Subject: Belt conveyor deck for our mobile robots

Hello,

We run mobile robots in our own distribution centres and repair them in our own workshops. We need a powered belt conveyor deck for the top of the robot, to take cartons from fixed conveyors and hand them back. We would fit 250 a year.

Cartons are up to 600 mm wide across the direction of travel. They may lie 40 mm off centre. The deck must move 34 kg at up to 37 m/min, in both directions, and hold 68 kg standing anywhere on it. Expect 500 hand-overs a day, 300 days a year, for eight years.

The deck stands on the robot's flat top. It may be 700 mm long and 900 mm wide, apart from its supply lead. The belt's surface may be at most 80 mm above the robot's top. One fitter lifts the deck, so keep it under 22 kg. Our clamps grip both long sides with M6 nuts in a standard slot 8, centred 56 mm above the robot's top. They need 75 mm of free slot each way from mid-length.

The robot supplies 24 V DC, 5 A continuous and 8.6 A peak, through its stop circuit and an eight-pin M12 Y-coded connector. The same connector carries run, direction, speed and fault. When the supply is cut, a 34 kg carton at full speed must stop within 150 mm.

The halls are dusty and the decks are wiped down wet, so we ask for IP54. Cartons pass over one end only. People walk past the other end. There, gaps across the belt's nose must stay under 5 mm, even when someone leans on that end with 200 N.

One fitter with hand tools must be able to change a worn belt without undoing any wiring inside the deck. After running in, a new belt should not need setting again.

Regards,
Fleet maintenance

## Design

## What a hand-over asks of the drive

At a friction of 0.2 between belt and bed, 34 kg need 34 × 9.81 × 0.2 = 67 N. At 37 m/min (0.617 m/s) that is 41 W. On a 60 mm pulley the pull acts at 30.75 mm, the middle of the belt's thickness, so the torque is 2.1 N m at 192 rpm.

Eight years are 1.2 million hand-overs. At 0.6 m each, that is about 4 million pulley turns. The other load case is 670 N standing at the worst place.

## A belt wider than it is long

Cartons of 600 mm, 40 mm off centre, need 680 mm of belt. I take 762 mm. With the noses 600 mm apart, the pulley centres are 537 mm apart, so the belt is wider than its centre distance and a crown alone won't steer it.

| Choice | Option | Result |
|---|---|---|
| Guiding | Crown and steering adjusters | Too little run for the width |
| | V-guide under the belt | Chosen; 6 × 3 mm, in grooves |
| Drive | Gearmotor between the runs | At the 80 mm limit, 65 mm are free under the bed, so it fits. It adds a chain or toothed belt with its own guard and setting |
| | Sealed motor roller | A usual 2 mm shell can't take a 3.5 mm groove; it is replaced whole |
| | Motor cartridge in our own tube | Chosen |
| Tension | A screw on each side | 1 mm of difference on 6.25 mm of travel is 16% of the tension |
| | One cross shaft, two racks | Chosen |

## The motor inside the pulley

The cartridge is 46 mm across in a 48 mm bore. Its motor gives 0.25 N m at 4,200 rpm. Two planetary stages with 18, 24 and 66 teeth give (1 + 66/18)² = 21.8 to 1. At 85% efficiency the pulley gets about 4.5 N m, against 2.1 needed. The driver's current limit allows 8 N m.

At 8 N m each second-stage sun mesh carries 8 / 4.67 / 0.0054 / 4 = 79 N. On 8 mm wide teeth that is about 55 MPa at the root and 600 MPa of contact pressure; case-hardened 16MnCr5 endures over 300 and 1,300 MPa.

A hollow fixed shaft carries the cartridge. Its flats are 12 mm wide and clamped with 6 kN, so they stay seated up to 6,000 × 12/6 = 12 N m of torque. The belt's pull also bends this joint, by 610 N × 19 mm = 11.6 N m. Along the shaft the seat is only 10 mm long and stays closed up to 6,000 × 10/6 = 10 N m, so it opens at one edge. The clamp needs about 12 kN, with M5 screws and a thicker bridge, and then a test under both loads. A tubular shaft takes the torque to the tube's far end and slides on a hexagon there. Over that half metre it absorbs misalignment, and the gears feel only torque.

## Tubes that bend and still track

The belt pulls each pulley with 1,220 N. Between the idler's bearings, 751 mm apart, a 60/48 mm aluminium tube bows by 5 × 1,220 × 751³ / (384 × 69,000 × 376,000) = 0.26 mm. The diameter therefore falls by 0.5 mm towards each end, which keeps the belt tightest at the guide.

The guide's groove lies where bending is greatest. There, 115 N m on a 53/48 mm section give 24 MPa, reversed at every turn. The roots are rounded to 1.5 mm and masked from the hard anodising.

## One key for the tension

The belt is elastic, 0.8 N per mm of width at 1%. Fitted at 1,262 mm against 1,250 mm free, it carries 610 N in each run. If it runs in by 0.3%, 430 N remain. At a friction of 0.3 the rated pull needs 167 N and the peak 296 N, so no spring is needed.

A 5 mm key turns a 16 mm shaft with 13 teeth at each end. One side's 610 N × 6.5 mm twist it so little that the far rack lags by 0.04 mm. Travel is 14 mm inward, for fitting, and 8 mm outward. A belt 1% too long needs about 7 mm.

## Frame, bed and the aisle end

Two 70 mm rails have the slot for the robot's clamps. The same slots hold the four head plates by slide bars, so one profile serves both. Two cross members, 244 mm apart, carry two 3 mm bed plates. With 670 N between the members, one plate sees 670 × 244 / 4 / 565 mm³ = 72 MPa. With 670 N at its own mid-span, one member's two 2 mm walls alone see 75 MPa.

A link behind each pulley ties its plates together and supports the belt. With the same load at its middle it sees about 80 MPa at the guide's groove.

At the aisle end a closed profile follows the belt at 3.5 mm. It travels with the idler, so setting the belt doesn't change the gap. Its underside is 4 mm above the robot's top; at 7 mm it would miss the limit by 2 mm.

## Pieces at 250 decks a year

This volume suits profiles, sheet and machining from bar. No piece needs a casting mould.

| Pieces | Material | Process and what it asks |
|---|---|---|
| Rails, cross members, links, nose guard | 6063-T6 | Extruded, so that ports, slots and hollows lie in the section; all but the rails faced to length |
| Head plates, guide blocks, driver box | 6061-T6 | Milled; rounded inner corners |
| Pulley tubes | 6061-T6 | Turned true over the whole length |
| Motor housing, flange, gear cover | 6061-T6 | Turned; joined on spigots |
| Bed, guard ears, cable shield, tray, lid | 5052-H32 | Laser-cut; tray bent |
| Stubs, end cap, fixed shaft, drive shaft | C45 | Turned |
| Slide bars, shaft clamp | C45 | Sawn, then milled or drilled |
| Racks, pinion shaft, ring gear, carriers, rotor shaft | 42CrMo4 | Sawn or turned; teeth hobbed or broached |
| Suns, planets | 16MnCr5 | Hobbed, case-hardened |
| Planet-stage washers | Spring steel | Laser-cut |
| Cable boss; badges | Acetal; polycarbonate | Turned; laser-cut |
| Lid gasket; lead seal | Foam; NBR | Laser-cut |
| Driver board | FR4 | Four layers, etched and populated |

Belt, motor parts, bearings, seals, pins, connectors and screws are bought.

## Three cables past a moving belt

The driver sits in a sealed box between the runs. The supply cable enters through a boss in the near drive plate. The two motor cables leave the hollow shaft along a channel in that plate, behind a shield. All three plug into the box, and a tray 2.6 mm above the return run keeps them off it. None crosses a moving joint.

## Closing the deck behind the belt

Rails and plates reach below the return run, so a closed deck traps an endless belt. The far side, which has no cable, therefore opens.

1. Build the drive head on the near plate, upright on the bench.
2. Build cross members, take-up, driver, drive head, bed and near idler plate onto the near rail.
3. Draw the take-up in and lower the belt over the open side.
4. Add far rail, far drive plate, idler, far idler plate and guard.
5. Lay the deck flat, tension it with 10 N m and lock the bars.

With the take-up 14 mm in, the idler's path measures 2 × 523 + π × (27 + 30) = 1,225 mm. The loop at the guide's tip is 1,231 mm, so the idler passes. Dowels in the rails bring the pulleys parallel again.

## Check against the brief

| Target | Verdict |
|---|---|
| 600 mm cartons, 40 mm off centre | Met: 81 mm to spare each side of a centred carton |
| 34 kg at 37 m/min, both ways | Met by calculation: 2.1 of 4.5 N m |
| 68 kg standing | To be tested with the load at a nose, for the head plates' joints to the rails. Links, cross members and bed hold by calculation, at up to about 80 MPa; the profiles yield at 170 MPa or more, the bed at 130 MPa or more |
| 700 × 900 mm | Met: 636 mm with the take-up fully out, 784 mm |
| Belt at 80 mm | Met: 71.5 mm |
| 22 kg | To be weighed; the pieces add up to about 19.5 kg |
| Clamps | Met with drop-in nuts, as the slide bars close the slot's ends: 97 mm of free slot each way, take-up fully in |
| 24 V, 5 A, 8.6 A peak | Met: the driver holds 8.6 A and trips after 5 s above 5 A; the lead ends in an eight-pin M12 Y plug with all four signals |
| Stop within 150 mm | To be tested with 34 kg. Belt, tubes and rotor act like 10 kg more: 44 × 0.617² / 2 / 67 = 0.125 m. Missed with light cartons: 0.29 m at 5 kg |
| IP54 | To be tested |
| Gap under 5 mm at 200 N | Not shown under the guard: 4 mm, plus up to 1 mm at 200 N, leave nothing for tolerances. These must be added up, and the guard set lower if the sum reaches 5 mm. Between guard and belt to be tested; estimated 2.7 to 4.4 mm |
| Belt change | Met for the wiring inside; handling by one fitter to be tested |
| No second setting | To be tested on the chosen belt |
| Eight years | To be tested; the tubes see 24 MPa at the guide's groove, before the notch effect |

Weak spots, and what must change before release. The model doesn't have the braking relay or the stronger shaft clamp yet.
- A belt change takes the deck off the robot and its far side apart. It then stands 784 mm tall on a 70 mm edge, where less than 10 N at the top tips it. Each workshop therefore gets a stand with its decks: 180 mm of 100 mm steel I-beam, bolted to the floor, with four M6 screws and nuts for the near rail's slot. A push of 100 N at the top pulls each nut with 100 × 784 / 12.5 / 4 = 1,570 N; a pull test must show that the slot's 2.5 mm lips bear it. The beam's height leaves room for the supply lead.
- There is no brake, so a light carton coasts further than a heavy one. At 5 kg that is 15 × 0.617² / 2 / 9.8 = 0.29 m, which can carry it off the end. A relay that drops out with the robot's supply, even while the coasting motor feeds the driver, must brake the motor, with no more than 8 N m at the pulley. This need is missed. Still to be worked out are the circuit that keeps the motor's current from the relay's coil, the braking resistor, and where the motor's energy goes in a normal stop once that circuit no longer lets it back to the robot.
- There is no clutch; a jam stalls the motor until the driver trips, after 1 s. Until then the belt pulls with up to 8 / 0.03075 = 260 N, and the danger to a hand at the open end has to be assessed before release.

design.py (build123d, millimetres) builds the pieces and their assembly, and ends with product, the parts list, where each made piece names the folder of its shop programs. Part 1 of 3:

FILE: design.py
import math

from build123d import *


# The belt runs along x, the pulleys lie along y, and the drive is at +x. An "inset" is measured inward: on the frame from a rail's outer face, on the two heads from a plate's inner face.
BELT_W, BELT_T = 762, 1.5
BELT_L, BELT_MODULUS = 1250, 0.8  # an elastic belt, as short, wide decks have: its inside length unstretched, and N for each mm of width at 1 % of stretch
PULLEY_D, PULLEY_X, PULLEY_Z = 60, 268.5, 40
RAIL_Y = 385  # outer faces of the rails
# The heads slide on the rails. Four milled sizes (+-0.03) and two sheets (+-0.1) leave 0.08 to 0.72 of play; the bar screws close it, and spring rails and plates by 22 MPa at most.
HEAD_PLAY = 0.4  # across the deck
PLATE_Y = RAIL_Y + HEAD_PLAY / 2  # inner faces of the head plates
SHEET_T = 1.5  # guard's ears, cable shield and cable tray
GUIDE_W, GUIDE_TIP, GUIDE_H = 6, 4, 3  # V-guide welded under the belt
GROOVE_W, GROOVE_FLOOR, GROOVE_H = 8, 5, 3.5  # its way through pulleys, links and bed
BELT_INSET = RAIL_Y - BELT_W / 2
EDGE = 0.5  # lead-in on turned and milled edges

# Side rail; its slot takes standard slot-8 M6 nuts, by which the robot's clamps hold the deck
RAIL_L, RAIL_H, RAIL_WALL = 380, 70, 2.5
RAIL_W, RAIL_WEB, RAIL_BOX_Z = 14, 3, 13  # hollow back
RAIL_LEAD = 1  # chamfer that leads the back under the bed when a rail closes the deck behind the belt
SLOT_Z, SLOT_MOUTH = 56, 8
SLOT_ROOM = 14.4  # behind the lips
SCORES = ((3, 0.6), (50.8, 0.4))  # fine grooves above the lower edge and under the slot: height, radius
PROFILE_R, RAIL_TOP_R = 0.4, 1.5  # corners of the extrusions, and the rail's upper outer edge
RAIL_SEAT, RAIL_SEAT_W = 13.5, 16  # seats for the cross members, milled to this inset
ACCESS_D = 9  # for the frame screws, behind the head plates
# Two dowels in each rail keep the pulleys parallel: a drive plate stops on one, and a guide block sits on the other
RAIL_PIN_D, RAIL_PIN_L, RAIL_PIN_X, RAIL_PIN_Z = 6, 20, 146, 35
RAIL_PIN_OUT, RAIL_PIN_SUNK = 3.5, 0.5  # at the drive end and at the idler end
RAIL_PIN_SEAT, RAIL_PIN_HOLE = RAIL_PIN_D - 0.02, RAIL_PIN_D + 0.02  # reamed in the rail and in the block
STOP_SLOT_W, STOP_SLOT_DEEP = 6.4, 4  # in a drive plate's inner face; the belt pulls its end onto the dowel

# Cross members and bed
MEMBER_X, MEMBER_W, MEMBER_Z, MEMBER_WALL = 122, 14, 16, 2
MEMBER_PORTS, MEMBER_BAND, MEMBER_TAP = (22, 40), 10, 15  # heights of the M5 screw ports, metal round them, thread depth
NUT_MOUTH, NUT_LIP, NUT_DEEP = 5.2, 1.8, 6.3  # standard slot 5 for M3 drop-in nuts
BED_T, BED_GAP, BED_PITCH = 3, 0.5, 150
BED_Z = RAIL_H - BED_T
BED_W = BELT_W / 2 - BED_GAP - GROOVE_W / 2
BED_Y = (GROOVE_W + BED_W) / 2
BED_HOLES = [(x, y) for x in (-MEMBER_X, MEMBER_X) for y in (-BED_PITCH, 0, BED_PITCH)]
MEMBER_L = 2 * (RAIL_Y - RAIL_SEAT)  # both ends are faced, like those of the links and the guard
MEMBER_NOTCH = 1  # under the V-guide

# Head plates
PLATE_T, PLATE_X, PLATE_Z = 6, 112, 4  # thickness, inner end, lower edge
NOSE_R, CHIN_ANGLE, CHIN_R, BACK_ANGLE = 29, 15, 20, 0.8  # the lower edge rises to the nose, and the upper edge falls a little from it
CORNER_R, PLATE_EDGE_R = 5, 1
PLATE_LEAD = 0.8  # chamfer round the inner face, which leads a plate over the rail's end
BAR_SCREWS_X, LINK_X = (125.5, 182), 231
HEAD_D, HEAD_SUNK = 12, 0.2  # DIN 7991 M6
KEY_SLOT_X, KEY_SLOT_L, KEY_SLOT_W = 207.5, 34, 7
BADGE_X, BADGE_Z, BADGE_L, BADGE_H, BADGE_R, BADGE_DEEP = 139.5, 22.5, 42, 14, 2.5, 1
BADGE_T, BADGE_GAP = 0.5, 0.8
BOSS_X, BOSS_Z, BOSS_D, BOSS_H = 208.5, 38.5, 22, 1.5  # the cable boss
BOSS_HOLE, BOSS_L, BOSS_PLAY = 18, 14, 0.1  # its shank; the supply cable's inner connector passes the hole
BOSS_CLIP = (17, 1.2, 1.3)  # DIN 471 18: groove diameter, ring, groove width
GLAND_D, GLAND_PITCH, GLAND_L, GLAND_H, BOSS_TAP, BOSS_DRILL = 12, 1.5, 6, 19, 8.5, 11  # the gland in its inner end, which grips the cable
HUB_D, HUB_H, HUB_FLOOR = 44, 15, 5  # inward hub that carries a pulley, and the floor of its pocket
NECK_H, NECK_W, NECK_OUT = 18, 2, 18  # an idler plate's hub is slit to this neck for the guard's forked ear; its round end faces the nose
HUB_RELIEF_D, HUB_RELIEF = 26, 1.5  # clear of the near idler bearing's inner ring
SHAFT_D, SHAFT_FLATS, SHAFT_PLAY, JAW_R = 20, 16, 0.1, 3.5  # end of the fixed shaft, and its jaw in the near drive plate
# Two M4 screws at 2.5 N m squeeze the flats with 6 kN, so that they stay seated up to 12 N m
CLAMP_L, CLAMP_W, CLAMP_T, CLAMP_PITCH, CLAMP_GAP, CLAMP_TAP = 36, HUB_H - HUB_FLOOR, 8, 28, 0.5, 13
CHANNEL_W, CHANNEL_L, CHANNEL_DEEP, CHANNEL_ANGLE = 10, 56, 5, 20  # way of the motor cables
SHIELD_W, SHIELD_Z = 27, 15  # sheet that keeps them off the turning tube
DOWEL_D, DOWEL_L, DOWEL_Z, DOWEL_OUT = 4, 16, 43, 4  # spring pin that clocks a link
DOWEL_HOLE, DOWEL_DEEP = 4.2, 4.5

# Cable tray: it hangs on the drive link and lies between all three cables and the belt's return run, from the plate to their connectors
TRAY_AT, TRAY_L, TRAY_W, TRAY_Z, TRAY_TOP, TRAY_LIP = 2, 116, 90, 12.5, 55, 12  # inset, length across the deck, width, underside, top of its wall, lip
TRAY_RISE = 2  # degrees by which the floor rises from the wall, so that the bend's scatter never brings it to the belt
TRAY_NOTCH = (14, 33)  # clear of the rail: its length, and the width that stays beside it
TRAY_SCREWS_AT, TRAY_SCREW_Z = (40, 100), 49
TIE_AT, TIE_OUT = 36, 15  # a tie on a stud grips both motor cables: inset, and their distance from the link
TIE_W, TIE_T, TIE_HEAD, TIE_HOLE, TIE_EYE_T = 3.6, 1.2, (6.4, 8.8, 4.6), 4.4, 1.8
STUD_D, STUD_L = 4, 10

# Slide bars
BAR_SHORT, BAR_LONG = 6, 14  # ends beyond the screws
BAR_W, BAR_T, BAR_TONGUE, BAR_PLAY = 14, 8, 2, 0.2
BAR_PITCH = BAR_SCREWS_X[1] - BAR_SCREWS_X[0]
BAR_L = BAR_SHORT + BAR_PITCH + BAR_LONG

# Links: they tie each pair of head plates and carry the belt from the bed to the pulley
LINK_W, LINK_Z, LINK_IN, LINK_OUT = 12, 35, 24, 19  # body, its lower edge, and the flange's reach to each side
LINK_VOID_Z, LINK_VOID = 63.5, (6, 3)
LINK_TAP, LINK_DOWEL, DOWEL_PORT = 18, 13, 3.6

# Nose guard: a closed profile whose back follows the belt. 200 N in any direction at mid-span change the gap by under 1 mm, so it stays open and under 5 mm.
GUARD_OUT, GUARD_Z, GUARD_TOP, GUARD_R, GUARD_HEEL = 59, 4, 51, 5, 3  # front face from the idler's axis, edges, upper and lower radius
GUARD_WALL, GUARD_FOOT, GUARD_GAP, GUARD_TIP_R = 1.6, 42, 3.5, 1  # wall, width of the underside, gap to the belt, corners beside it
DRAIN_D, DRAIN_END, DRAIN_X = 4, 12, -48  # a vent and drain in the underside at each end
EAR_R, EAR_PLAY, EAR_TOP = 27, 0.6, 64  # an ear closes each end, TIG-welded and dressed flush; each is a fork on a hub's neck under one link screw

# Take-up: 10 N m, on a torque wrench 200 mm long, stretch the belt by 1 % (6.8 mm of travel), to 610 N a run; it bears 16 N m against either stop.
# Once the belt has run in by 0.3 %, 430 N are left without a new setting; at a friction of 0.3 the rated pull needs 167 N, and the peak 296 N.
# Each rack's nose is faced and its teeth are cut from that face. The far rack lags by 0.04 mm; even 0.2 mm of skew is 3 % of the tension from edge to edge, which the V-guide bears without a trim.
# The shortest belt is drawn. The longest needs 7 mm outward, and at 14 mm inward the idler slides into any of them, past the V-guide.
TAKE_IN, TAKE_OUT = 14, 8  # travel
PINION_X, PINION_M, PINION_TEETH, PINION_SHIFT, PINION_W, PINION_PLAY = -201.5, 1, 13, 0.5, 14, 0.1  # teeth cut on the shaft
PINION_NECK, PINION_NECK_L, PINION_FLOAT = 11, 12, 0.5  # the hob runs out over the neck
CROSS_D, CROSS_INSET, KEY_AF, KEY_DEEP = 10, 1, 5.05, 10  # its journals, with sockets for a 5 mm ISO 2936 key
RACK_L, RACK_H, RACK_SCREW_Z, RACK_TAP, RACK_GAPS = 70, 10, 44, 10, range(-6, 5)
BLOCK_L, BLOCK_Z, BLOCK_TOP, BLOCK_T, BLOCK_WALL = 76, 18, 66, 23, 7  # guide block
BLOCK_SCREWS_X, BLOCK_SCREW_Z, BLOCK_TAP, RACK_PLAY = (141, 183), 24, 15, 0.1
KEEPER_L, STOP_FACE, STOP_ROOM_Z, STOP_ROOM_R = 21, -169, 30, 4.5  # keeper over the rack, and the room in which its stop pin runs
BUSH_D, BUSH_L, BUSH_FLANGE, BUSH_FLANGE_T = 12, 7, 18, 1
PIN_D, PIN_L = 3, 16  # spring pins in the racks and the drive shaft
RACK_NOSE = -LINK_X + LINK_W / 2
PINION_D = PINION_M * (PINION_TEETH + 2 + 2 * PINION_SHIFT)
RACK_PITCH_Z = SLOT_Z - PINION_D / 2 + PINION_M
RACK_Z = RACK_PITCH_Z + PINION_M - RACK_H
RACK_FLOOR, RACK_ROOF = RACK_Z - RACK_PLAY, RACK_Z + RACK_H + 2 * RACK_PLAY
BLOCK_NOSE = RACK_NOSE + TAKE_IN
STOP_X = STOP_FACE + TAKE_OUT + PIN_D / 2
PINION_Y = RAIL_Y - RAIL_W - BLOCK_WALL - BUSH_FLANGE_T - PINION_FLOAT  # outer ends of the teeth
RACK_Y = PINION_Y - PINION_W / 2

# Bearings, all with contact seals and the larger clearance (2RS C3): bore, outside, width
DRUM_BEARING, SUPPORT_BEARING, IDLER_BEARING = (20, 42, 12), (25, 37, 7), (15, 32, 9)  # 6004, 6805, 6002
ROTOR_BEARING, OUTPUT_BEARING = (8, 22, 7), (12, 24, 6)  # 608, 6901
SEAT, SEAT_PLAY = 0.005, 0.01  # a shaft is so much over size (k5) or, if it stands still, under (g6)
POCKET_GRIP, POCKET_PLAY = 0.012, 0.01  # a pocket is so much under size (M7) or, if the ring slides, over (H7)
ROTOR_POCKET, OUTPUT_POCKET = [(d - POCKET_GRIP, width) for _, d, width in (ROTOR_BEARING, OUTPUT_BEARING)]
IDLER_POCKET_D = IDLER_BEARING[1] + POCKET_PLAY
IDLER_WAVE, ROTOR_WAVE = (31.6, 26.4, 0.4, 1.6), (21.6, 17.8, 0.3, 1.2)  # wave washers: outside, hole, sheet, height as fitted

# Pulleys. Turned pieces are rows of (diameter, length), outside and inside; "_AT" is the inset at which one starts.
TUBE_L = 2 * (PLATE_Y - BELT_INSET)
# Each tube is turned true over its whole length. It bows 0.26 mm under the belt; the crown outweighs that, and leaves the belt 4 % tighter at the V-guide than at its edges.
CROWN, CROWN_L = 0.5, 254  # the diameter falls by so much over this length at each end
GROOVE_R = 1.5  # roots of the V-guide's groove; against fatigue, they and its floor are masked from the hard anodising
TUBE_BORE, TUBE_SEAT_D, TUBE_SEAT_L = 48, 50, 49
PLUG_D, PLUG_L = TUBE_SEAT_D + 0.08, 36  # the stubs are pressed in; 0.05 of the grip is left at 70 C
PLUG_AT = BELT_INSET + TUBE_SEAT_L - PLUG_L
TUBE_INSIDE = [(TUBE_SEAT_D, TUBE_SEAT_L), (TUBE_BORE, TUBE_L - 2 * TUBE_SEAT_L), (TUBE_SEAT_D, TUBE_SEAT_L)]
STUB_OUTSIDE = [(IDLER_BEARING[0] + SEAT, 9), (19, 3), (PLUG_D, PLUG_L)]
STUB_INSIDE = [(0, 20), (40, 28)]
# The end cap's two bearings stand 47.5 mm apart and hold the cartridge within 0.15 mm of the tube's axis under the belt's pull
CAP_D, CAP_LEAD = TUBE_SEAT_D - 0.02, 6  # it slides into the tube; from its face to the first bearing
CAP_INSIDE = [(DRUM_BEARING[1] - POCKET_GRIP, CAP_LEAD + DRUM_BEARING[2]), (38, 38), (SUPPORT_BEARING[1] - POCKET_GRIP, SUPPORT_BEARING[2]), (34, 3)]
CAP_SCREW_ROWS, CAP_SINK = (31, 50), 10  # two rings of three M4 screws, sunk under the belt, draw the tube tight on it
TUBE_MOUTH = (52, PLUG_AT - BELT_INSET)  # clear of the shaft clamp
DRUM_BEARING_AT = PLUG_AT + CAP_LEAD
BORE_CLIP = (44.5, 1.75, 1.85)  # DIN 472 42
SHAFT_CLIP = (19, 1.2, 1.3)  # DIN 471 20
ORING_BORE, ORING_CORD = 46, 2
ORING_GROOVE = (46.8, 20, 2.7)  # floor diameter, place on the cap, width
FLATS_L = HUB_H - HUB_FLOOR + 0.5
JOURNAL_L = DRUM_BEARING_AT + DRUM_BEARING[2] - HUB_FLOOR

# Drive cartridge: housings on spigots, each joint with three radial M3 screws
CASE_D, SPIGOT_D, SPIGOT_L, SPIGOT_PLAY, COLLAR_L = 46, 41.5, 9, 0.04, 3
CASE_SCREWS, CASE_TAP = 3, 5
THRUST_T, END_PLAY = 0.5, 0.2  # washers beside the planets
SPIGOT, SOCKET = (SPIGOT_D - SPIGOT_PLAY, SPIGOT_L), (SPIGOT_D, SPIGOT_L + THRUST_T + END_PLAY)
FIXED_SHAFT_OUTSIDE = [(SHAFT_D - SEAT_PLAY, JOURNAL_L), (SUPPORT_BEARING[0] - SEAT_PLAY, 50), (CASE_D, COLLAR_L), SPIGOT]
FIXED_SHAFT_INSIDE = [(12, 27), (10, 48), (16, 8), (28, SPIGOT_L)]
STATOR_D, STATOR_L, STATOR_BORE, AIR_GAP, ROTOR_BORE = 40, 30, 25.5, 0.4, 17  # frameless motor
WINDING_H, WINDING_RIM, MOTOR_SLOTS, MOTOR_POLES, ROTOR_OVER, LEAD_L = 3.6, 1.5, 12, 14, 2, 3
HOUSING_INSIDE = [SOCKET, (38, 12.3), (18, 2), (ROTOR_BEARING[1] + POCKET_PLAY, ROTOR_WAVE[3] + ROTOR_BEARING[2]),
                  (38, 11), (STATOR_D + 0.05, 38.3), SOCKET]
LEAD_HOLE, LEAD_R = 5.5, 15.5  # through the housing's bulkhead
FLANGE_OUTSIDE = [SPIGOT, (CASE_D, COLLAR_L), SPIGOT]
FLANGE_INSIDE = [ROTOR_POCKET, (18, 14)]
SUN_BORE, SUN_FLATS, SUN_PLAY = 6, 4.6, 0.08  # a sun is driven by two flats, and bonded
GEAR_M, SUN_TEETH, PLANET_TEETH, GEAR_W, GEAR_PLAY = 0.6, 18, 24, 8, 0.04
RING_TEETH, SUN_TURN = SUN_TEETH + 2 * PLANET_TEETH, 180 / SUN_TEETH
ROTOR_SHAFT_OUTSIDE = [(ROTOR_BEARING[0] + SEAT, 7), (12, 6), (20, 3), (ROTOR_BORE - 0.03, 36), (12, 5),
                       (ROTOR_BEARING[0] + SEAT, 8), (7.5, 13.7), (SUN_BORE - SUN_PLAY, GEAR_W)]
RING_INSIDE = [SOCKET, (GEAR_M * (RING_TEETH - 1.6), 26.3), (SPIGOT_D, 17)]
PLANETS = (3, 4)  # in the first and the second stage
PLANET_R = GEAR_M * (SUN_TEETH + PLANET_TEETH) / 2
STAGE_RATIO = 1 + RING_TEETH / SUN_TEETH
PLANET_PIN_D, PLANET_PIN_L = 3.98, 16  # 4 f7, which leaves 0.01 to 0.034 of play in a fitted bush
PLANET_BUSH_BORE, BUSH_SEAT = 4.01, 8  # DIN 1850-3 bush 4 x 8 x 8: it closes to H7 in its H7 seat
PIN_SEAT, PLANET_BUSH_D = PLANET_PIN_D - 0.02, BUSH_SEAT + 0.02  # press fits
THRUST_WASHER, STAGE_WASHER = (SPIGOT_D - 0.5, 13), (36, 7.7)  # outside and hole
CARRIER = (36, 8)  # disc
CARRIER_OUTSIDE = [CARRIER, (7.5, THRUST_T + END_PLAY), (SUN_BORE - SUN_PLAY, GEAR_W), (PLANET_PIN_D, 7)]
HEX_AF, HEX_D, HEX_L, HEX_PLAY = 10, 11.5, 14, 0.1  # hexagons of the output carrier and the drive stub
OUTPUT_OUTSIDE = [CARRIER, (15, 1), (OUTPUT_BEARING[0] + SEAT, 19), (HEX_D, HEX_L)]
SEAL_D, SEAL_W = 22, 7
COVER_OUTSIDE = [SPIGOT, (CASE_D, 7)]
COVER_INSIDE = [OUTPUT_POCKET, (20, 2.5), (SEAL_D, SEAL_W + 0.5)]

# Drive shaft: pinned on the output carrier, it slides on the far stub's greased hexagon. Over that half metre their play takes up all misalignment, and the gears feel only torque.
DRIVE_SHAFT_D, DRIVE_SHAFT_HEX, DRIVE_SHAFT_FLOAT = 15, HEX_L + 1, 2  # tube, depth of its sockets, end play at the stub
DRIVE_PLUG_L, NOSE_D, NOSE_L = 18, 4, 6  # the stub's length in the tube, and its cone that finds the shaft
DRIVE_STUB_OUTSIDE = [*STUB_OUTSIDE[:2], (PLUG_D, DRIVE_PLUG_L), (HEX_D, HEX_L + 1)]


def length(rows):
    return sum(step for _, step in rows)


HOUSING_AT = HUB_FLOOR + length(FIXED_SHAFT_OUTSIDE) - SPIGOT_L
ROTOR_AT = HOUSING_AT + length(HOUSING_INSIDE[:3]) + ROTOR_WAVE[3]
STATOR_AT = HOUSING_AT + length(HOUSING_INSIDE[:5])
FLANGE_AT = HOUSING_AT + length(HOUSING_INSIDE) - SPIGOT_L
RING_AT = FLANGE_AT + SPIGOT_L + COLLAR_L
STAGE_1_AT = RING_AT + SOCKET[1]
CARRIER_AT = STAGE_1_AT + GEAR_W + 0.3
STAGE_2_AT = CARRIER_AT + length(CARRIER_OUTSIDE[:2])
OUTPUT_AT = STAGE_2_AT + GEAR_W + 0.3
COVER_AT = RING_AT + length(RING_INSIDE) - SPIGOT_L
SUPPORT_AT = PLUG_AT + length(CAP_INSIDE[:2])
DRIVE_SHAFT_AT = OUTPUT_AT + length(OUTPUT_OUTSIDE) - HEX_L
DRIVE_SHAFT_L = 2 * PLATE_Y - PLUG_AT - DRIVE_PLUG_L - DRIVE_SHAFT_FLOAT - DRIVE_SHAFT_AT
TUBE_SEATS = [TUBE_MOUTH, (TUBE_SEAT_D, length(CAP_INSIDE))], [(TUBE_SEAT_D, TUBE_MOUTH[1] + DRIVE_PLUG_L)]
DRIVE_TUBE_INSIDE = [*TUBE_SEATS[0], (TUBE_BORE, TUBE_L - sum(map(length, TUBE_SEATS))), *TUBE_SEATS[1]]

# Driver board in its sealed box, between the belt's runs
BOX_W, BOX_L, BOX_H, BOX_R, BOX_INSET, BOX_Z = 92, 152, 32, 5, 150, 14
BOX_SIDE, BOX_END, BOX_FLOOR, ROOM_R = 4, 8, 3, 12  # walls, and the radius of the room's corners
POST_D, POST_H, POST_R, POST_TAP, BOX_TAP = 7, 9, 5.5, 5.2, 9.5  # posts under the board, and thread depths
LID_T, LID_TAP, PAD_L, PAD_H, GASKET_T = 3, 8, 14, 2, 3  # the lid seats on four corner pads, and squeezes the foam by a third
PORT_D, PORT_PITCH, PORT_STEP, PORT_Z = 16, 1.5, 27, 15.5  # M16 x 1.5 for the three IEC 61076-2 M12 ports
PORT_AF, PORT_HEX, M12_THREAD, M12_CUP, M12_INSERT = 18, 4, (12, 8.5), 8.7, 8.4
CONNECTOR_D, CONNECTOR_L, LEADS_D = 15, 44, 4  # crimped onto the cables once these are threaded; the bundle from a motor port to the board
BOARD_W, BOARD_L, BOARD_T, BOARD_R, BOARD_AT = 82, 90, 1.6, 2, 10  # BOARD_AT: its middle along the box
BOARD_HOLE, BOARD_HOLES = 3.2, [(x, y) for x in (-36, 36) for y in (-25, 35)]
SOCKETS = {"Supply": (-22, 6, 5.08), "Phase": (6, 3, 5.08), "Hall": (28, 6, 3.81)}  # place across the board, poles, pitch
SOCKET_BODY = {5.08: (12, 8.6, 2), 3.81: (9.2, 7.2, 1.2)}  # by pitch: depth, height, pins from the back
PLUG_OUT, PLUG_GRIP = 10, 0.04
CABLE_D = 6.5
SUPPLY_CORES = [(0.9, k) for k in range(4)] + [(1.6, k) for k in (4, 4, 5, 5)]  # one for each contact of the M12 Y, 4 x 0.14 and 4 x 0.75 mm2: size across, and its pole on the board
PHASE_D, HALL_D = 4.5, 3.5  # unscreened motor cables with thin FEP walls: cores 1.6 and 0.9 across, sheath 0.5 and 0.4
CABLES = {"Supply": CABLE_D, "Phase": PHASE_D, "Hall": HALL_D}
LEAD_WEB, LEAD_SEAL_D, LEAD_SEAL_L = 1, 13, 4  # rubber bung round both motor cables, on a shoulder in the hollow shaft
LEAD_SEAL_AT = HUB_FLOOR + FIXED_SHAFT_INSIDE[0][1] - LEAD_SEAL_L
LEAD_PLACES = {"Phase": (HALL_D + LEAD_WEB) / 2, "Hall": -(PHASE_D + LEAD_WEB) / 2}
TIE_R = (PHASE_D + HALL_D) / 2
TIE_SEAT, TIE_EYE = TIE_R + (TIE_T + TIE_HEAD[0]) / 2, TIE_R + TIE_HEAD[2] + TIE_HOLE  # from the bundle's axis to the tray, and to the stud
BOX_X, BOX_Y = MEMBER_X + (MEMBER_W + BOX_W) / 2, BOX_INSET + BOX_L / 2 - RAIL_Y
BOX_ENDS = [way * (BOX_L - BOX_END) / 2 for way in (-1, 1)]
M12_L, M12_D, M12_OUT = 55, 20, 130  # the supply cable's plug, IEC 61076-2-113 M12 Y

# The carton that rides on the belt
CARTON_L, CARTON_W, CARTON_H, CARTON_T = 308, 598, 321, 4
CARTON_X, CARTON_Y = -3, 10
TAPE_W, TAPE_T, TAPE_DOWN = 48, 0.2, 70

# ISO metric screws: pitch and clearance hole
PITCH = {3: 0.5, 4: 0.7, 5: 0.8, 6: 1}
CLEAR = {3: 3.4, 4: 4.5, 5: 5.5, 6: 6.6}
SINK = {3: 6.9, 4: 9.2, 6: HEAD_D + 2 * HEAD_SUNK}  # countersinks
UP = (Align.CENTER, Align.CENTER, Align.MIN)
DOWN = (Align.CENTER, Align.CENTER, Align.MAX)


def contour(rows, inside=False, edge=EDGE):
    """Points (radius, z) along rows of (diameter, length), with a lead-in on each corner that stands out."""
    way, z, points = -1 if inside else 1, 0, []
    for k, (d, step) in enumerate(rows):
        for other, at, along in ((k - 1, z, 1), (k + 1, z + step, -1)):
            rise = way * (d - rows[other][0]) / 2 if 0 <= other < len(rows) else math.inf
            cut = 0 if not d or rise < 0.1 else rise if rise < 0.45 else min(edge, rise / 2, step / 4)
            points += [(d / 2 - way * cut, at), (d / 2, at + along * cut)][::along] if cut else [(d / 2, at)]
        z += step
    return [p for p, before in zip(points, [(-1, -1)] + points) if math.dist(p, before) > 1e-6]


def half_section(outside, inside=None, edge=EDGE):
    """The sketch of a turned piece, to be revolved about z."""
    with BuildSketch(Plane.XZ) as sketch:
        Polygon(*contour(outside, edge=edge), *contour(inside or [(0, length(outside))], True, edge)[::-1], align=None)
    return sketch.sketch


def band(d0, d1, z, width):
    """The sketch of a ring or groove between two diameters, to be revolved about z."""
    with BuildSketch(Plane.XZ) as sketch:
        with Locations(((d0 + d1) / 4, z + width / 2)):
            Rectangle(abs(d1 - d0) / 2, width)
    return sketch.sketch


def flank(module, teeth, backlash, addendum=1.0, dedendum=1.25, shift=0.0):
    """Five points from root to tip on the upper flank of a 20 degree involute tooth that stands on +x."""
    pitch, angle, points = module * teeth / 2, math.radians(20), []
    for k in range(5):
        r = pitch + module * (k * (addendum + dedendum) / 4 - dedendum + shift)
        roll = math.acos(min(1, pitch * math.cos(angle) / r))
        half = (module * (math.pi / 2 + 2 * shift * math.tan(angle)) - backlash) / (2 * pitch) + math.tan(angle) - angle - math.tan(roll) + roll
        points.append((r * math.cos(half), r * math.sin(half)))
    return points


def gear(teeth, points, root_r=0.0):
    """The sketch of a gear with that flank and a tooth on +x; root_r is the fillet that the hob leaves."""
    root, _, middle, _, tip = points
    with BuildSketch() as tooth:
        with BuildLine():
            ThreePointArc(root, middle, tip)
            Line((0, 0), root)
            mirror(about=Plane.XZ)
            Line(tip, (tip[0], -tip[1]))
        make_face()
    with BuildSketch() as wheel:
        Circle(math.hypot(*root))
        with PolarLocations(0, teeth):
            add(tooth.sketch)
        if root_r:
            fillet(wheel.vertices().filter_by(lambda v: math.hypot(v.X, v.Y) < math.hypot(*middle)), root_r)
    return wheel.sketch


def tapped(d, depth):
    """The sketch of a blind tapped hole that goes down from z = 0, to be revolved."""
    core, drilled = (d - PITCH[d]) / 2, depth + 2 * PITCH[d]
    with BuildSketch(Plane.XZ) as sketch:
        Polygon((0, 1), (d / 2, 1), (d / 2, -depth), (core, -depth), (core, -drilled), (0, -drilled - 0.6 * core), align=None)
    return sketch.sketch


def tap_hole(d, depth):
    """A blind tapped hole as a tool to subtract."""
    with BuildPart() as hole:
        revolve(tapped(d, depth), Axis.Z)
    return hole.part


def radial(d, *heights):
    """Places of radial screws, three to a ring on that diameter, z pointing outward."""
    return [Rot(0, 0, k * 360 / CASE_SCREWS) * Pos(d / 2, 0, z) * Rot(0, 90, 0) for z in heights for k in range(CASE_SCREWS)]


def planet_places(count):
    return [Rot(0, 0, k * 360 / count) * Pos(PLANET_R, 0) for k in range(count)]


# ---------------------------------------------------------------- frame

RAIL_HOLES = [(way * x, z) for way in (-1, 1) for x, z in [(MEMBER_X, z) for z in MEMBER_PORTS] + [(x, BLOCK_SCREW_Z) for x in BLOCK_SCREWS_X]]
RAIL_PINS = [(way * RAIL_PIN_X, RAIL_PIN_Z) for way in (-1, 1)]


def rail_section():
    back, low, high = RAIL_W - RAIL_WEB, SLOT_Z - SLOT_ROOM / 2, SLOT_Z + SLOT_ROOM / 2
    with BuildSketch() as section:
        Polygon((0, 0), (RAIL_WALL, 0), (RAIL_WALL, RAIL_BOX_Z), (RAIL_W, RAIL_BOX_Z), (RAIL_W, BED_Z - RAIL_LEAD), (RAIL_W - RAIL_LEAD, BED_Z),
                (BELT_INSET, BED_Z), (BELT_INSET, RAIL_H), (0, RAIL_H), align=None)
        with Locations((0, SLOT_Z)):
            Rectangle(2 * back, SLOT_MOUTH, mode=Mode.SUBTRACT)
        for z0, z1 in ((low, high), (RAIL_BOX_Z + RAIL_WALL, low - RAIL_WALL)):  # the slot's room, and the hollow under it
            with Locations(((RAIL_WALL + back) / 2, (z0 + z1) / 2)):
                Rectangle(back - RAIL_WALL, z1 - z0, mode=Mode.SUBTRACT)
        sharp = section.vertices().sort_by_distance((0, RAIL_H, 0))
        fillet(sharp[1:], PROFILE_R)
        fillet(section.vertices().sort_by_distance((0, RAIL_H, 0))[0], RAIL_TOP_R)
        for z, r in SCORES:
            with Locations((0, z)):
                Circle(r, mode=Mode.SUBTRACT)
    return section.sketch


def make_side_rail():
    with BuildPart() as rail:
        extrude(Plane.YZ * rail_section(), RAIL_L / 2, both=True)
        with Locations(*[(way * MEMBER_X, RAIL_SEAT, 0) for way in (-1, 1)]):
            Box(RAIL_SEAT_W, RAIL_W, RAIL_H, align=(Align.CENTER, Align.MIN, Align.MIN), mode=Mode.SUBTRACT)
        with Locations(Plane.XZ):
            with Locations(*RAIL_HOLES):
                CounterBoreHole(CLEAR[5] / 2, ACCESS_D / 2, 2 * RAIL_WALL)
            with Locations(*RAIL_PINS):
                CounterSinkHole(RAIL_PIN_SEAT / 2, RAIL_PIN_D / 2 + EDGE, counter_sink_angle=90)
    return rail.part


def member_section():
    room = MEMBER_W - 2 * MEMBER_WALL
    lower, upper = MEMBER_PORTS
    with BuildSketch() as section:
        with Locations((0, (MEMBER_Z + BED_Z) / 2)):
            Rectangle(MEMBER_W, BED_Z - MEMBER_Z)
        with Locations((0, BED_Z)):
            Rectangle(NUT_MOUTH, 2 * NUT_DEEP, mode=Mode.SUBTRACT)
        for z0, z1 in ((BED_Z - NUT_DEEP, BED_Z - NUT_LIP), (upper + MEMBER_BAND / 2, BED_Z - NUT_DEEP - MEMBER_WALL), (lower + MEMBER_BAND / 2, upper - MEMBER_BAND / 2)):
            with Locations((0, (z0 + z1) / 2)):
                Rectangle(room, z1 - z0, mode=Mode.SUBTRACT)
        fillet(section.vertices(), PROFILE_R)
        with Locations(*[(0, z) for z in MEMBER_PORTS]):
            Circle((5 - PITCH[5]) / 2, mode=Mode.SUBTRACT)
    return section.sketch


def make_cross_member():
    with BuildPart() as member:
        extrude(Plane.XZ * member_section(), MEMBER_L / 2, both=True)
        with Locations(*[Plane((0, way * MEMBER_L / 2, z), z_dir=(0, way, 0)) for way in (-1, 1) for z in MEMBER_PORTS]):
            Hole(5 / 2, MEMBER_TAP)
        with Locations(*[Plane((0, BOX_Y + y, MEMBER_PORTS[0]), z_dir=(1, 0, 0)) for y in BOX_ENDS]):
            Hole(CLEAR[4] / 2)
        with Locations((0, 0, BED_Z - MEMBER_NOTCH)):
            Box(2 * MEMBER_W, GROOVE_W, BED_T, align=UP, mode=Mode.SUBTRACT)
    return member.part


def bed_outline():
    with BuildSketch() as outline:
        RectangleRounded(RAIL_L, BED_W, 2)
    return outline.sketch


def make_bed_plate():
    with BuildPart() as bed:
        extrude(bed_outline(), BED_T)
        with Locations(*[(x, y, BED_T) for x, y in BED_HOLES]):
            CounterSinkHole(CLEAR[3] / 2, SINK[3] / 2, counter_sink_angle=90)
    return bed.part


def link_section():
    """x is measured outward from the link's screw."""
    with BuildSketch() as section:
        Polygon((-LINK_W / 2, LINK_Z), (LINK_W / 2, LINK_Z), (LINK_W / 2, BED_Z), (LINK_OUT, BED_Z), (LINK_OUT, RAIL_H), (-LINK_IN, RAIL_H), (-LINK_IN, BED_Z), (-LINK_W / 2, BED_Z), align=None)
        with Locations((0, LINK_VOID_Z)):
            Rectangle(*LINK_VOID, mode=Mode.SUBTRACT)
        fillet(section.vertices(), 2 * PROFILE_R)
        with Locations((0, SLOT_Z)):
            Circle((6 - PITCH[6]) / 2, mode=Mode.SUBTRACT)
        with Locations((0, DOWEL_Z)):
            Circle(DOWEL_PORT / 2, mode=Mode.SUBTRACT)
    return section.sketch


def link(near, far):
    """Between those two values of y; where a sheet lies on an end, the link is so much shorter."""
    with BuildPart() as part:
        extrude(Plane.XZ.offset(-far) * link_section(), far - near, dir=(0, -1, 0))
        for d, z, depth in ((6, SLOT_Z, LINK_TAP), (DOWEL_D, DOWEL_Z, LINK_DOWEL)):
            with Locations(*[Plane((0, y, z), z_dir=(0, y, 0)) for y in (near, far)]):
                Hole(d / 2, depth)
        with Locations((0, 0, RAIL_H - GROOVE_H)):
            Box(2 * (LINK_IN + LINK_OUT), GROOVE_W, 2 * GROOVE_H, align=UP, mode=Mode.SUBTRACT)
    return part.part


DRIVE_LINK_ENDS, IDLER_LINK_ENDS = (SHEET_T - PLATE_Y, PLATE_Y), (SHEET_T - PLATE_Y, PLATE_Y - SHEET_T)
TRAY_SCREWS = [Pos(-LINK_W / 2, at - PLATE_Y, TRAY_SCREW_Z) * Rot(0, -90, 0) for at in TRAY_SCREWS_AT]


def make_drive_link():
    with BuildPart() as part:
        add(link(*DRIVE_LINK_ENDS))
        with Locations(*TRAY_SCREWS):
            Hole(4 / 2, LINK_W)
    return part.part


def make_idler_link():
    with BuildPart() as part:
        add(link(*IDLER_LINK_ENDS))
        with Locations(*[Plane((LINK_W / 2, way * RACK_Y, RACK_SCREW_Z), z_dir=(1, 0, 0)) for way in (-1, 1)]):
            CounterSinkHole(CLEAR[4] / 2, SINK[4] / 2, LINK_W, 90)
    return part.part


def on_plate(x, z):
    """A place on the deck's side in a head plate's own frame, whose origin is the pulley's axis on the inner face."""
    return x - PULLEY_X, z - PULLEY_Z


PLATE_HOLES = [on_plate(x, SLOT_Z) for x in (*BAR_SCREWS_X, LINK_X)]


def plate_outline():
    (left, low), chin, back = on_plate(PLATE_X, PLATE_Z), math.radians(CHIN_ANGLE), math.radians(BACK_ANGLE)
    touch, crown = (NOSE_R * math.sin(chin), -NOSE_R * math.cos(chin)), (-NOSE_R * math.sin(back), NOSE_R * math.cos(back))
    knee = (touch[0] - (touch[1] - low) / math.tan(chin), low)
    with BuildSketch() as outline:
        with BuildLine():
            Polyline(crown, (left, crown[1] + (left - crown[0]) * math.tan(back)), (left, low), knee, touch)
            ThreePointArc(touch, (NOSE_R, 0), crown)
        make_face()
        fillet(outline.vertices().sort_by_distance((*knee, 0))[0], CHIN_R)
        fillet(outline.vertices().group_by(Axis.X)[0], CORNER_R)
    return outline.sketch


def key_slot():
    with BuildSketch() as slot:
        with Locations(on_plate(KEY_SLOT_X, SLOT_Z)):
            SlotOverall(KEY_SLOT_L, KEY_SLOT_W)
    return slot.sketch


def badge_recess():
    with BuildSketch() as recess:
        with Locations(on_plate(BADGE_X, BADGE_Z)):
            RectangleRounded(BADGE_L, BADGE_H, BADGE_R)
    return recess.sketch


def stop_slot():
    """Open toward the plate's inner end, so that the drive head slides on along the rails."""
    with BuildSketch() as slot:
        with Locations(on_plate(RAIL_PIN_X + RAIL_PIN_D / 2, RAIL_PIN_Z)):
            SlotOverall(RAIL_PIN_X - PLATE_X + 2 * STOP_SLOT_W, STOP_SLOT_W, align=(Align.MAX, Align.CENTER))
    return slot.sketch


ALONG_CHANNEL = Rot(0, 0, 180 + CHANNEL_ANGLE)
JAW_FACE = SHAFT_FLATS / 2 - CLAMP_GAP
CLAMP_SCREWS = [Pos(JAW_FACE, way * CLAMP_PITCH / 2, HUB_FLOOR + CLAMP_W / 2) * Rot(0, 90, 0) for way in (-1, 1)]


def shaft_jaw():
    """What stands of the near drive plate's hub round the fixed shaft; x points along the cable channel."""
    with BuildSketch() as jaw:
        Circle(HUB_D / 2)
        with Locations((JAW_FACE, 0)):
            Rectangle(HUB_D, HUB_D, align=(Align.MIN, Align.CENTER), mode=Mode.SUBTRACT)
        with Locations((-SHAFT_FLATS / 2, 0)):
            RectangleRounded(HUB_D, SHAFT_D + SHAFT_PLAY, JAW_R, align=(Align.MIN, Align.CENTER), mode=Mode.SUBTRACT)
        chamfer(jaw.vertices().group_by(Axis.X)[-1], 2 * EDGE)
    return jaw.sketch


def cable_channel():
    with BuildSketch() as channel:
        with PolarLocations(CHANNEL_L / 2, 1, 180 + CHANNEL_ANGLE):
            SlotCenterToCenter(CHANNEL_L, CHANNEL_W)
    return channel.sketch


def head_plate(hub_h=HUB_H):
    """What all four head plates share; z points inward."""
    with BuildPart() as plate:
        extrude(plate_outline(), -PLATE_T)
        fillet(plate.faces().sort_by(Axis.Z)[0].edges(), PLATE_EDGE_R)
        chamfer(plate.faces().sort_by(Axis.Z)[-1].edges(), PLATE_LEAD)
        Cylinder(HUB_D / 2, hub_h, align=UP)
        extrude(key_slot(), PLATE_T, dir=(0, 0, -1), mode=Mode.SUBTRACT)
        extrude(Pos(0, 0, -PLATE_T) * badge_recess(), BADGE_DEEP, mode=Mode.SUBTRACT)
        with Locations(*[Plane((x, y, -PLATE_T), z_dir=(0, 0, -1)) for x, y in PLATE_HOLES]):
            CounterSinkHole(CLEAR[6] / 2, SINK[6] / 2, PLATE_T, 90)
        with Locations(on_plate(LINK_X, DOWEL_Z)):
            Hole(DOWEL_HOLE / 2, DOWEL_DEEP)
    return plate.part


def hub_slits():
    with BuildSketch() as slits:
        Circle(HUB_D)
        with Locations((NECK_OUT, 0)):
            SlotOverall(2 * HUB_D, NECK_H, align=(Align.MAX, Align.CENTER), mode=Mode.SUBTRACT)
    return slits.sketch


def make_near_idler_plate():
    with BuildPart() as plate:
        add(head_plate())
        with Locations((0, 0, HUB_H)):
            CounterBoreHole(HUB_RELIEF_D / 2, IDLER_POCKET_D / 2, HUB_H - HUB_FLOOR, HUB_H - HUB_FLOOR + HUB_RELIEF)
        chamfer(plate.faces().sort_by(Axis.Z)[-1].edges(), EDGE)
        extrude(hub_slits(), NECK_W, dir=(0, 0, 1), mode=Mode.SUBTRACT)
    return plate.part


def far_plate():
    """The bearing's pocket is deeper by the wave washer."""
    with BuildPart() as plate:
        add(head_plate())
        with Locations((0, 0, HUB_H)):
            Hole(IDLER_POCKET_D / 2, HUB_H - HUB_FLOOR + IDLER_WAVE[3])
        chamfer(plate.faces().sort_by(Axis.Z)[-1].edges(), EDGE)
    return plate.part


def make_far_idler_plate():
    with BuildPart() as plate:
        add(far_plate())
        extrude(hub_slits(), NECK_W, dir=(0, 0, 1), mode=Mode.SUBTRACT)
        mirror(about=Plane.XZ, mode=Mode.REPLACE)
    return plate.part


def make_far_drive_plate():
    with BuildPart() as plate:
        add(far_plate())
        extrude(stop_slot(), STOP_SLOT_DEEP, dir=(0, 0, -1), mode=Mode.SUBTRACT)
    return plate.part


def make_near_drive_plate():
    with BuildPart() as plate:
        add(head_plate(HUB_FLOOR))
        extrude(ALONG_CHANNEL * shaft_jaw(), HUB_H, dir=(0, 0, 1))
        chamfer(plate.faces().sort_by(Axis.Z)[-1].edges(), EDGE)
        with Locations(*[ALONG_CHANNEL * place for place in CLAMP_SCREWS]):
            add(tap_hole(4, CLAMP_TAP), mode=Mode.SUBTRACT)
        extrude(Pos(0, 0, -CHANNEL_DEEP) * cable_channel(), 2 * HUB_H, mode=Mode.SUBTRACT)
        extrude(stop_slot(), STOP_SLOT_DEEP, dir=(0, 0, -1), mode=Mode.SUBTRACT)
        with Locations(on_plate(BOSS_X, BOSS_Z)):
            Hole(BOSS_HOLE / 2)
        mirror(about=Plane.XZ, mode=Mode.REPLACE)
    return plate.part


def make_shaft_clamp():
    """It bridges the cable channel; z = 0 bears on the shaft's flat."""
    with BuildPart() as clamp:
        Box(CLAMP_W, CLAMP_L, CLAMP_T, align=UP)
        with GridLocations(1, CLAMP_PITCH, 1, 2):
            Hole(CLEAR[4] / 2)
    return clamp.part


def make_slide_bar():
    """z = 0 is the face that bears on the slot's lips; the screws are at x = 0 and BAR_PITCH."""
    with BuildPart() as bar:
        with Locations((BAR_L / 2 - BAR_SHORT, 0)):
            Box(BAR_L, BAR_W, BAR_T, align=DOWN)
            Box(BAR_L, SLOT_MOUTH - BAR_PLAY, BAR_TONGUE, align=UP)
        chamfer(bar.edges().filter_by(Axis.X).group_by(Axis.Z)[1].sort_by(Axis.Y)[::3], EDGE)
        with Locations((0, 0), (BAR_PITCH, 0)):
            Hole(6 / 2)
    return bar.part


def badge_outline():
    with BuildSketch() as outline:
        RectangleRounded(BADGE_L - 2 * BADGE_GAP, BADGE_H - 2 * BADGE_GAP, BADGE_R - BADGE_GAP)
    return outline.sketch


def make_badge():
    with BuildPart() as badge:
        extrude(badge_outline(), BADGE_T)
    return badge.part


BOSS_OUTSIDE, BOSS_INSIDE = [(BOSS_D, BOSS_H), (BOSS_HOLE - BOSS_PLAY, BOSS_L)], [(CABLE_D + 0.3, BOSS_H + BOSS_L)]
BOSS_GROOVE = (BOSS_CLIP[0], BOSS_H + PLATE_T + BOSS_PLAY, BOSS_CLIP[2])


def make_cable_boss():
    with BuildPart() as boss:
        revolve(half_section(BOSS_OUTSIDE, BOSS_INSIDE), Axis.Z)
        revolve(band(BOSS_D, *BOSS_GROOVE), Axis.Z, mode=Mode.SUBTRACT)
        with Locations((0, 0, BOSS_H + BOSS_L)):
            CounterBoreHole((GLAND_D - GLAND_PITCH) / 2, GLAND_D / 2, BOSS_TAP, BOSS_DRILL)
    return boss.part

def shield_outline():
    """In the head plate's frame."""
    with BuildSketch() as outline:
        with Locations(on_plate(LINK_X - LINK_W / 2, SHIELD_Z)):
            RectangleRounded(SHIELD_W, EAR_TOP - SHIELD_Z, 2, align=Align.MIN)
        Circle((HUB_D + EAR_PLAY) / 2, mode=Mode.SUBTRACT)
        for d, z in ((CLEAR[6], SLOT_Z), (CLEAR[4], DOWEL_Z)):
            with Locations(on_plate(LINK_X, z)):
                Circle(d / 2, mode=Mode.SUBTRACT)
    return outline.sketch


def make_cable_shield():
    with BuildPart() as shield:
        extrude(shield_outline(), SHEET_T)
    return shield.part


TRAY_FLOOR = Pos(0, 0, TRAY_Z) * Rot(0, TRAY_RISE, 0)  # the floor's underside, from the foot of the wall
TRAY_STUD = TRAY_FLOOR * Pos(-TIE_OUT - TIE_EYE, TIE_AT, 0)


def tray_section():
    """x is measured from the link, and y is the deck's z."""
    def side(inset):
        rise = math.radians(TRAY_RISE)
        on_floor = lambda x, z: (x * math.cos(rise) + z * math.sin(rise), TRAY_Z + z * math.cos(rise) - x * math.sin(rise))
        return [(-inset, TRAY_TOP), on_floor(-inset * math.tan(math.pi / 4 + rise / 2), inset), on_floor(inset - TRAY_W, inset), on_floor(inset - TRAY_W, TRAY_LIP)]

    with BuildSketch() as section:
        Polygon(*side(0)[::-1], *side(SHEET_T), align=None)
        for inset, radius in ((SHEET_T, SHEET_T), (0, 2 * SHEET_T)):
            fillet([section.vertices().sort_by_distance((*corner, 0))[0] for corner in side(inset)[1:3]], radius)
    return section.sketch


def make_cable_tray():
    """The origin is where the link's inner face and the near plate's meet the deck's z = 0."""
    long, wide = TRAY_NOTCH
    with BuildPart() as tray:
        extrude(Plane.XZ.offset(-TRAY_AT) * tray_section(), TRAY_L, dir=(0, 1, 0))
        with BuildSketch(Plane(TRAY_FLOOR)):
            with Locations((-wide, TRAY_AT + long)):
                RectangleRounded(2 * TRAY_W, 2 * long, SHEET_T, align=Align.MAX)
        extrude(amount=2 * TRAY_LIP, both=True, mode=Mode.SUBTRACT)
        with Locations(*[Plane((0, at, TRAY_SCREW_Z), z_dir=(1, 0, 0)) for at in TRAY_SCREWS_AT]):
            Hole(CLEAR[4] / 2, 2 * SHEET_T)
        with Locations(TRAY_STUD):
            Hole(STUD_D / 2, 2 * SHEET_T)
    return tray.part


def guard_face(wide):
    """The guard's outside, that wide from its front; x points inboard and y up from the idler's axis."""
    with BuildSketch() as face:
        with Locations((-GUARD_OUT, GUARD_Z - PULLEY_Z)):
            Rectangle(wide, GUARD_TOP - GUARD_Z, align=Align.MIN)
        for k, radius in ((0, GUARD_HEEL), (-1, GUARD_R)):
            fillet(face.vertices().group_by(Axis.X)[0].sort_by(Axis.Y)[k], radius)
    return face.sketch


def guard_section():
    back = PULLEY_D / 2 + BELT_T + GUARD_GAP
    tips = lambda sketch: sketch.vertices().filter_by(lambda v: v.X > GUARD_R - GUARD_OUT + 1)
    with BuildSketch() as hollow:
        offset(guard_face(GUARD_FOOT), -GUARD_WALL)
        Circle(back + GUARD_WALL, mode=Mode.SUBTRACT)
        fillet(tips(hollow), GUARD_TIP_R)
    with BuildSketch() as section:
        add(guard_face(GUARD_FOOT))
        Circle(back, mode=Mode.SUBTRACT)
        fillet(tips(section), GUARD_TIP_R)
        add(hollow.sketch, mode=Mode.SUBTRACT)
    return section.sketch


GUARD_DRAINS = [Pos(DRAIN_X, way * (IDLER_LINK_ENDS[1] - DRAIN_END), GUARD_Z - PULLEY_Z) * Rot(180, 0, 0) for way in (-1, 1)]


def make_nose_guard():
    """The origin is the middle of the idler's axis; it is as long as the idler link."""
    with BuildPart() as guard:
        extrude(Plane.XZ * guard_section(), IDLER_LINK_ENDS[1], both=True)
        with Locations(*GUARD_DRAINS):
            Hole(DRAIN_D / 2, 2 * GUARD_WALL)
    return guard.part


def ear_outline():
    end, fork = PULLEY_X - LINK_X + LINK_W / 2, NECK_H + EAR_PLAY
    with BuildSketch() as ear:
        add(guard_face(GUARD_OUT))
        fillet(ear.vertices().group_by(Axis.X)[-1].sort_by(Axis.Y)[0], GUARD_HEEL)
        Circle(EAR_R)
        with Locations((0, fork / 2)):
            RectangleRounded(end, EAR_TOP - PULLEY_Z - fork / 2, 3, align=Align.MIN)
        with Locations((-NECK_OUT - EAR_PLAY / 2, 0)):
            SlotOverall(2 * end, fork, align=(Align.MIN, Align.CENTER), mode=Mode.SUBTRACT)
        fillet(ear.vertices().sort_by_distance((EAR_R, -fork / 2, 0))[0], 3)
        with Locations((PULLEY_X - LINK_X, SLOT_Z - PULLEY_Z)):
            Circle(CLEAR[6] / 2, mode=Mode.SUBTRACT)
    return ear.sketch


def make_guard_ear():
    with BuildPart() as ear:
        extrude(ear_outline(), SHEET_T)
    return ear.part


def make_belt():
    with BuildPart() as belt:
        with BuildSketch(Plane.XZ):
            SlotCenterToCenter(2 * PULLEY_X, PULLEY_D + 2 * BELT_T)
            SlotCenterToCenter(2 * PULLEY_X, PULLEY_D, mode=Mode.SUBTRACT)
        extrude(amount=BELT_W / 2, both=True)
        with BuildSketch(Plane.XZ) as pitch_line:
            SlotCenterToCenter(2 * PULLEY_X, PULLEY_D)
        with BuildSketch(Plane.YZ.offset(PULLEY_X)):
            top = PULLEY_D / 2
            Polygon((-GUIDE_W / 2, top), (-GUIDE_TIP / 2, top - GUIDE_H), (GUIDE_TIP / 2, top - GUIDE_H), (GUIDE_W / 2, top), align=None)
        sweep(belt.pending_faces[-1], pitch_line.sketch.wire())
    return belt.part


# ---------------------------------------------------------------- take-up

def make_far_guide_block():
    """z = 0 lies on the rail and z points inward; x and y are the deck's x and z."""
    tail, keeper, floor, roof = BLOCK_NOSE + BLOCK_L, STOP_FACE - KEEPER_L, RACK_FLOOR, RACK_ROOF
    with BuildPart() as block:
        with Locations((BLOCK_NOSE, BLOCK_Z)):
            Box(BLOCK_L, BLOCK_TOP - BLOCK_Z, BLOCK_T, align=Align.MIN)
        with BuildSketch(Plane.XY.offset(BLOCK_WALL)) as room:  # the rack's channel, and the rooms of the stop pin and the pinion's teeth
            Polygon((BLOCK_NOSE, floor), (STOP_FACE, floor), (STOP_FACE, STOP_ROOM_Z), (tail, STOP_ROOM_Z), (tail, BLOCK_TOP), (STOP_FACE, BLOCK_TOP),
                    (STOP_FACE, roof), (keeper + 1, roof), (keeper, roof + 1), (keeper, BLOCK_TOP), (BLOCK_NOSE, BLOCK_TOP), align=None)
            fillet(room.vertices().sort_by_distance((STOP_FACE, STOP_ROOM_Z, 0))[0], STOP_ROOM_R)
        extrude(amount=BLOCK_T, mode=Mode.SUBTRACT)
        with Locations((PINION_X, SLOT_Z, BLOCK_WALL)):
            CounterSinkHole(BUSH_D / 2, BUSH_D / 2 + EDGE, BLOCK_WALL, 90)
        with Locations(Plane((-RAIL_PIN_X, RAIL_PIN_Z, 0), z_dir=(0, 0, -1))):
            CounterSinkHole(RAIL_PIN_HOLE / 2, RAIL_PIN_D / 2 + EDGE, BLOCK_WALL, 90)
        with Locations(*[Plane((-x, BLOCK_SCREW_Z, 0), z_dir=(0, 0, -1)) for x in BLOCK_SCREWS_X]):
            add(tap_hole(5, BLOCK_TAP), mode=Mode.SUBTRACT)
    return block.part


def make_near_guide_block():
    with BuildPart() as block:
        add(mirror(make_far_guide_block(), Plane.XZ, mode=Mode.PRIVATE))
    return block.part


def make_rack():
    """The origin is on the pitch line, in the tooth gap under the pinion."""
    nose, lean = RACK_NOSE - PINION_X, math.tan(math.radians(20))
    half = (math.pi * PINION_M / 2 + PINION_PLAY) / 2
    with BuildPart() as rack:
        with Locations((nose + RACK_L / 2, 0, PINION_M)):
            Box(RACK_L, PINION_W, RACK_H, align=DOWN)
        with BuildSketch(Plane.XZ):
            with Locations(*[(k * math.pi * PINION_M, 0) for k in RACK_GAPS]):
                Polygon(*[(way * (half + z * lean), z) for way, z in ((-1, PINION_M), (-1, -1.25 * PINION_M), (1, -1.25 * PINION_M), (1, PINION_M))], align=None)
        extrude(amount=PINION_W, both=True, mode=Mode.SUBTRACT)
        with Locations(Plane((nose, 0, RACK_SCREW_Z - RACK_PITCH_Z), z_dir=(-1, 0, 0))):
            add(tap_hole(4, RACK_TAP), mode=Mode.SUBTRACT)
        with Locations((STOP_X - PINION_X, 0)):
            Hole(PIN_D / 2)
    return rack.part


CROSS_HALF = RAIL_Y - CROSS_INSET
CROSS_JOURNAL = (CROSS_D - 0.04, CROSS_HALF - PINION_Y)
CROSS_OUTSIDE = [CROSS_JOURNAL, (PINION_D, 2 * PINION_Y), CROSS_JOURNAL]
CROSS_INSIDE = [(KEY_AF, KEY_DEEP + 3), (0, 2 * (CROSS_HALF - KEY_DEEP - 3)), (KEY_AF, KEY_DEEP + 3)]
PINION_STARTS = (CROSS_HALF - PINION_Y, CROSS_HALF + PINION_Y - PINION_W)
NECK_STARTS = (PINION_STARTS[0] + PINION_W, PINION_STARTS[1] - PINION_NECK_L)


def make_pinion_shaft():
    with BuildSketch() as gaps:
        Circle(PINION_D)
        add(gear(PINION_TEETH, flank(PINION_M, PINION_TEETH, PINION_PLAY, 1.1, shift=PINION_SHIFT), 0.38 * PINION_M), mode=Mode.SUBTRACT)
    with BuildPart() as shaft:
        revolve(half_section(CROSS_OUTSIDE, CROSS_INSIDE), Axis.Z)
        for teeth, neck in zip(PINION_STARTS, NECK_STARTS):
            revolve(band(PINION_NECK, PINION_D + 1, neck, PINION_NECK_L), Axis.Z, mode=Mode.SUBTRACT)
            extrude(Pos(0, 0, teeth) * gaps.sketch, PINION_W, dir=(0, 0, 1), mode=Mode.SUBTRACT)
        for z in (0, 2 * CROSS_HALF - KEY_DEEP):
            with BuildSketch(Plane.XY.offset(z)):
                RegularPolygon(KEY_AF / 2 + 0.01, 6, major_radius=False)
            extrude(amount=KEY_DEEP, mode=Mode.SUBTRACT)
    return shaft.part


# ---------------------------------------------------------------- pulleys

def tube_r(z):
    """The crowned face's radius, that far along a tube."""
    return (PULLEY_D - CROWN * max(0, 1 - min(z, TUBE_L - z) / CROWN_L)) / 2


TUBE_CONTOUR = [(tube_r(EDGE) - EDGE, 0), *[(tube_r(z), z) for z in (EDGE, CROWN_L, TUBE_L - CROWN_L, TUBE_L - EDGE)], (tube_r(EDGE) - EDGE, TUBE_L)]


def pulley_tube(inside):
    r, mid = PULLEY_D / 2, TUBE_L / 2
    with BuildPart() as tube:
        with BuildSketch(Plane.XZ):
            Polygon(*TUBE_CONTOUR, *contour(inside, True)[::-1], align=None)
        revolve(axis=Axis.Z)
        with BuildSketch(Plane.XZ) as groove:
            Polygon((r, mid - GROOVE_W / 2), (r, mid + GROOVE_W / 2), (r - GROOVE_H, mid + GROOVE_FLOOR / 2), (r - GROOVE_H, mid - GROOVE_FLOOR / 2), align=None)
            fillet(groove.vertices().group_by(Axis.X)[0], GROOVE_R)
        revolve(axis=Axis.Z, mode=Mode.SUBTRACT)
    return tube.part


def make_idler_tube():
    return pulley_tube(TUBE_INSIDE)


CAP_SCREWS = radial(CAP_D, *CAP_SCREW_ROWS)
TUBE_SCREWS = [place for row in CAP_SCREW_ROWS for z in [TUBE_MOUTH[1] + row] for place in radial(2 * tube_r(z), z)]


def make_drive_tube():
    """Knurled under the belt. Inside, only its bored seats fit anything; the bore between them clears the cartridge by 1 mm."""
    with BuildPart() as tube:
        add(pulley_tube(DRIVE_TUBE_INSIDE))
        with Locations(*TUBE_SCREWS):
            CounterSinkHole(CLEAR[4] / 2, CAP_SINK / 2, 7, 90)
    return tube.part


def make_idler_stub():
    with BuildPart() as stub:
        revolve(half_section(STUB_OUTSIDE, STUB_INSIDE), Axis.Z)
    return stub.part


def make_end_cap():
    with BuildPart() as cap:
        revolve(half_section([(CAP_D, length(CAP_INSIDE))], CAP_INSIDE), Axis.Z)
        revolve(band(DRUM_BEARING[1] - 1, BORE_CLIP[0], CAP_LEAD - BORE_CLIP[2], BORE_CLIP[2]), Axis.Z, mode=Mode.SUBTRACT)
        revolve(band(PULLEY_D, *ORING_GROOVE), Axis.Z, mode=Mode.SUBTRACT)
        with Locations(*CAP_SCREWS):
            Hole(4 / 2, 8)
    return cap.part


SHAFT_GROOVE = (SHAFT_CLIP[0], DRUM_BEARING_AT - HUB_FLOOR - SHAFT_CLIP[2], SHAFT_CLIP[2])
FIXED_SHAFT_SCREWS = radial(SPIGOT[0], length(FIXED_SHAFT_OUTSIDE) - SPIGOT_L / 2)


def make_fixed_shaft():
    with BuildPart() as shaft:
        revolve(half_section(FIXED_SHAFT_OUTSIDE, FIXED_SHAFT_INSIDE), Axis.Z)
        revolve(band(SHAFT_D + 1, *SHAFT_GROOVE), Axis.Z, mode=Mode.SUBTRACT)
        with BuildSketch():
            Circle(SHAFT_D)
            Rectangle(SHAFT_FLATS, 2 * SHAFT_D, mode=Mode.SUBTRACT)
        extrude(amount=FLATS_L, mode=Mode.SUBTRACT)
        with Locations(*FIXED_SHAFT_SCREWS):
            Hole(3 / 2, 9)
    return shaft.part


def case_screws(inside):
    return radial(CASE_D, SPIGOT_L / 2, length(inside) - SPIGOT_L / 2)


def make_motor_housing():
    with BuildPart() as housing:
        revolve(half_section([(CASE_D, length(HOUSING_INSIDE))], HOUSING_INSIDE), Axis.Z)
        with Locations(*case_screws(HOUSING_INSIDE)):
            CounterSinkHole(CLEAR[3] / 2, SINK[3] / 2, 4, 90)
        with Locations(*[(0, way * LEAD_R, length(HOUSING_INSIDE[:3])) for way in (-1, 1)]):
            Hole(LEAD_HOLE / 2, length(HOUSING_INSIDE[2:4]))
    return housing.part


FLANGE_SCREWS = radial(SPIGOT[0], SPIGOT_L / 2, length(FLANGE_OUTSIDE) - SPIGOT_L / 2)
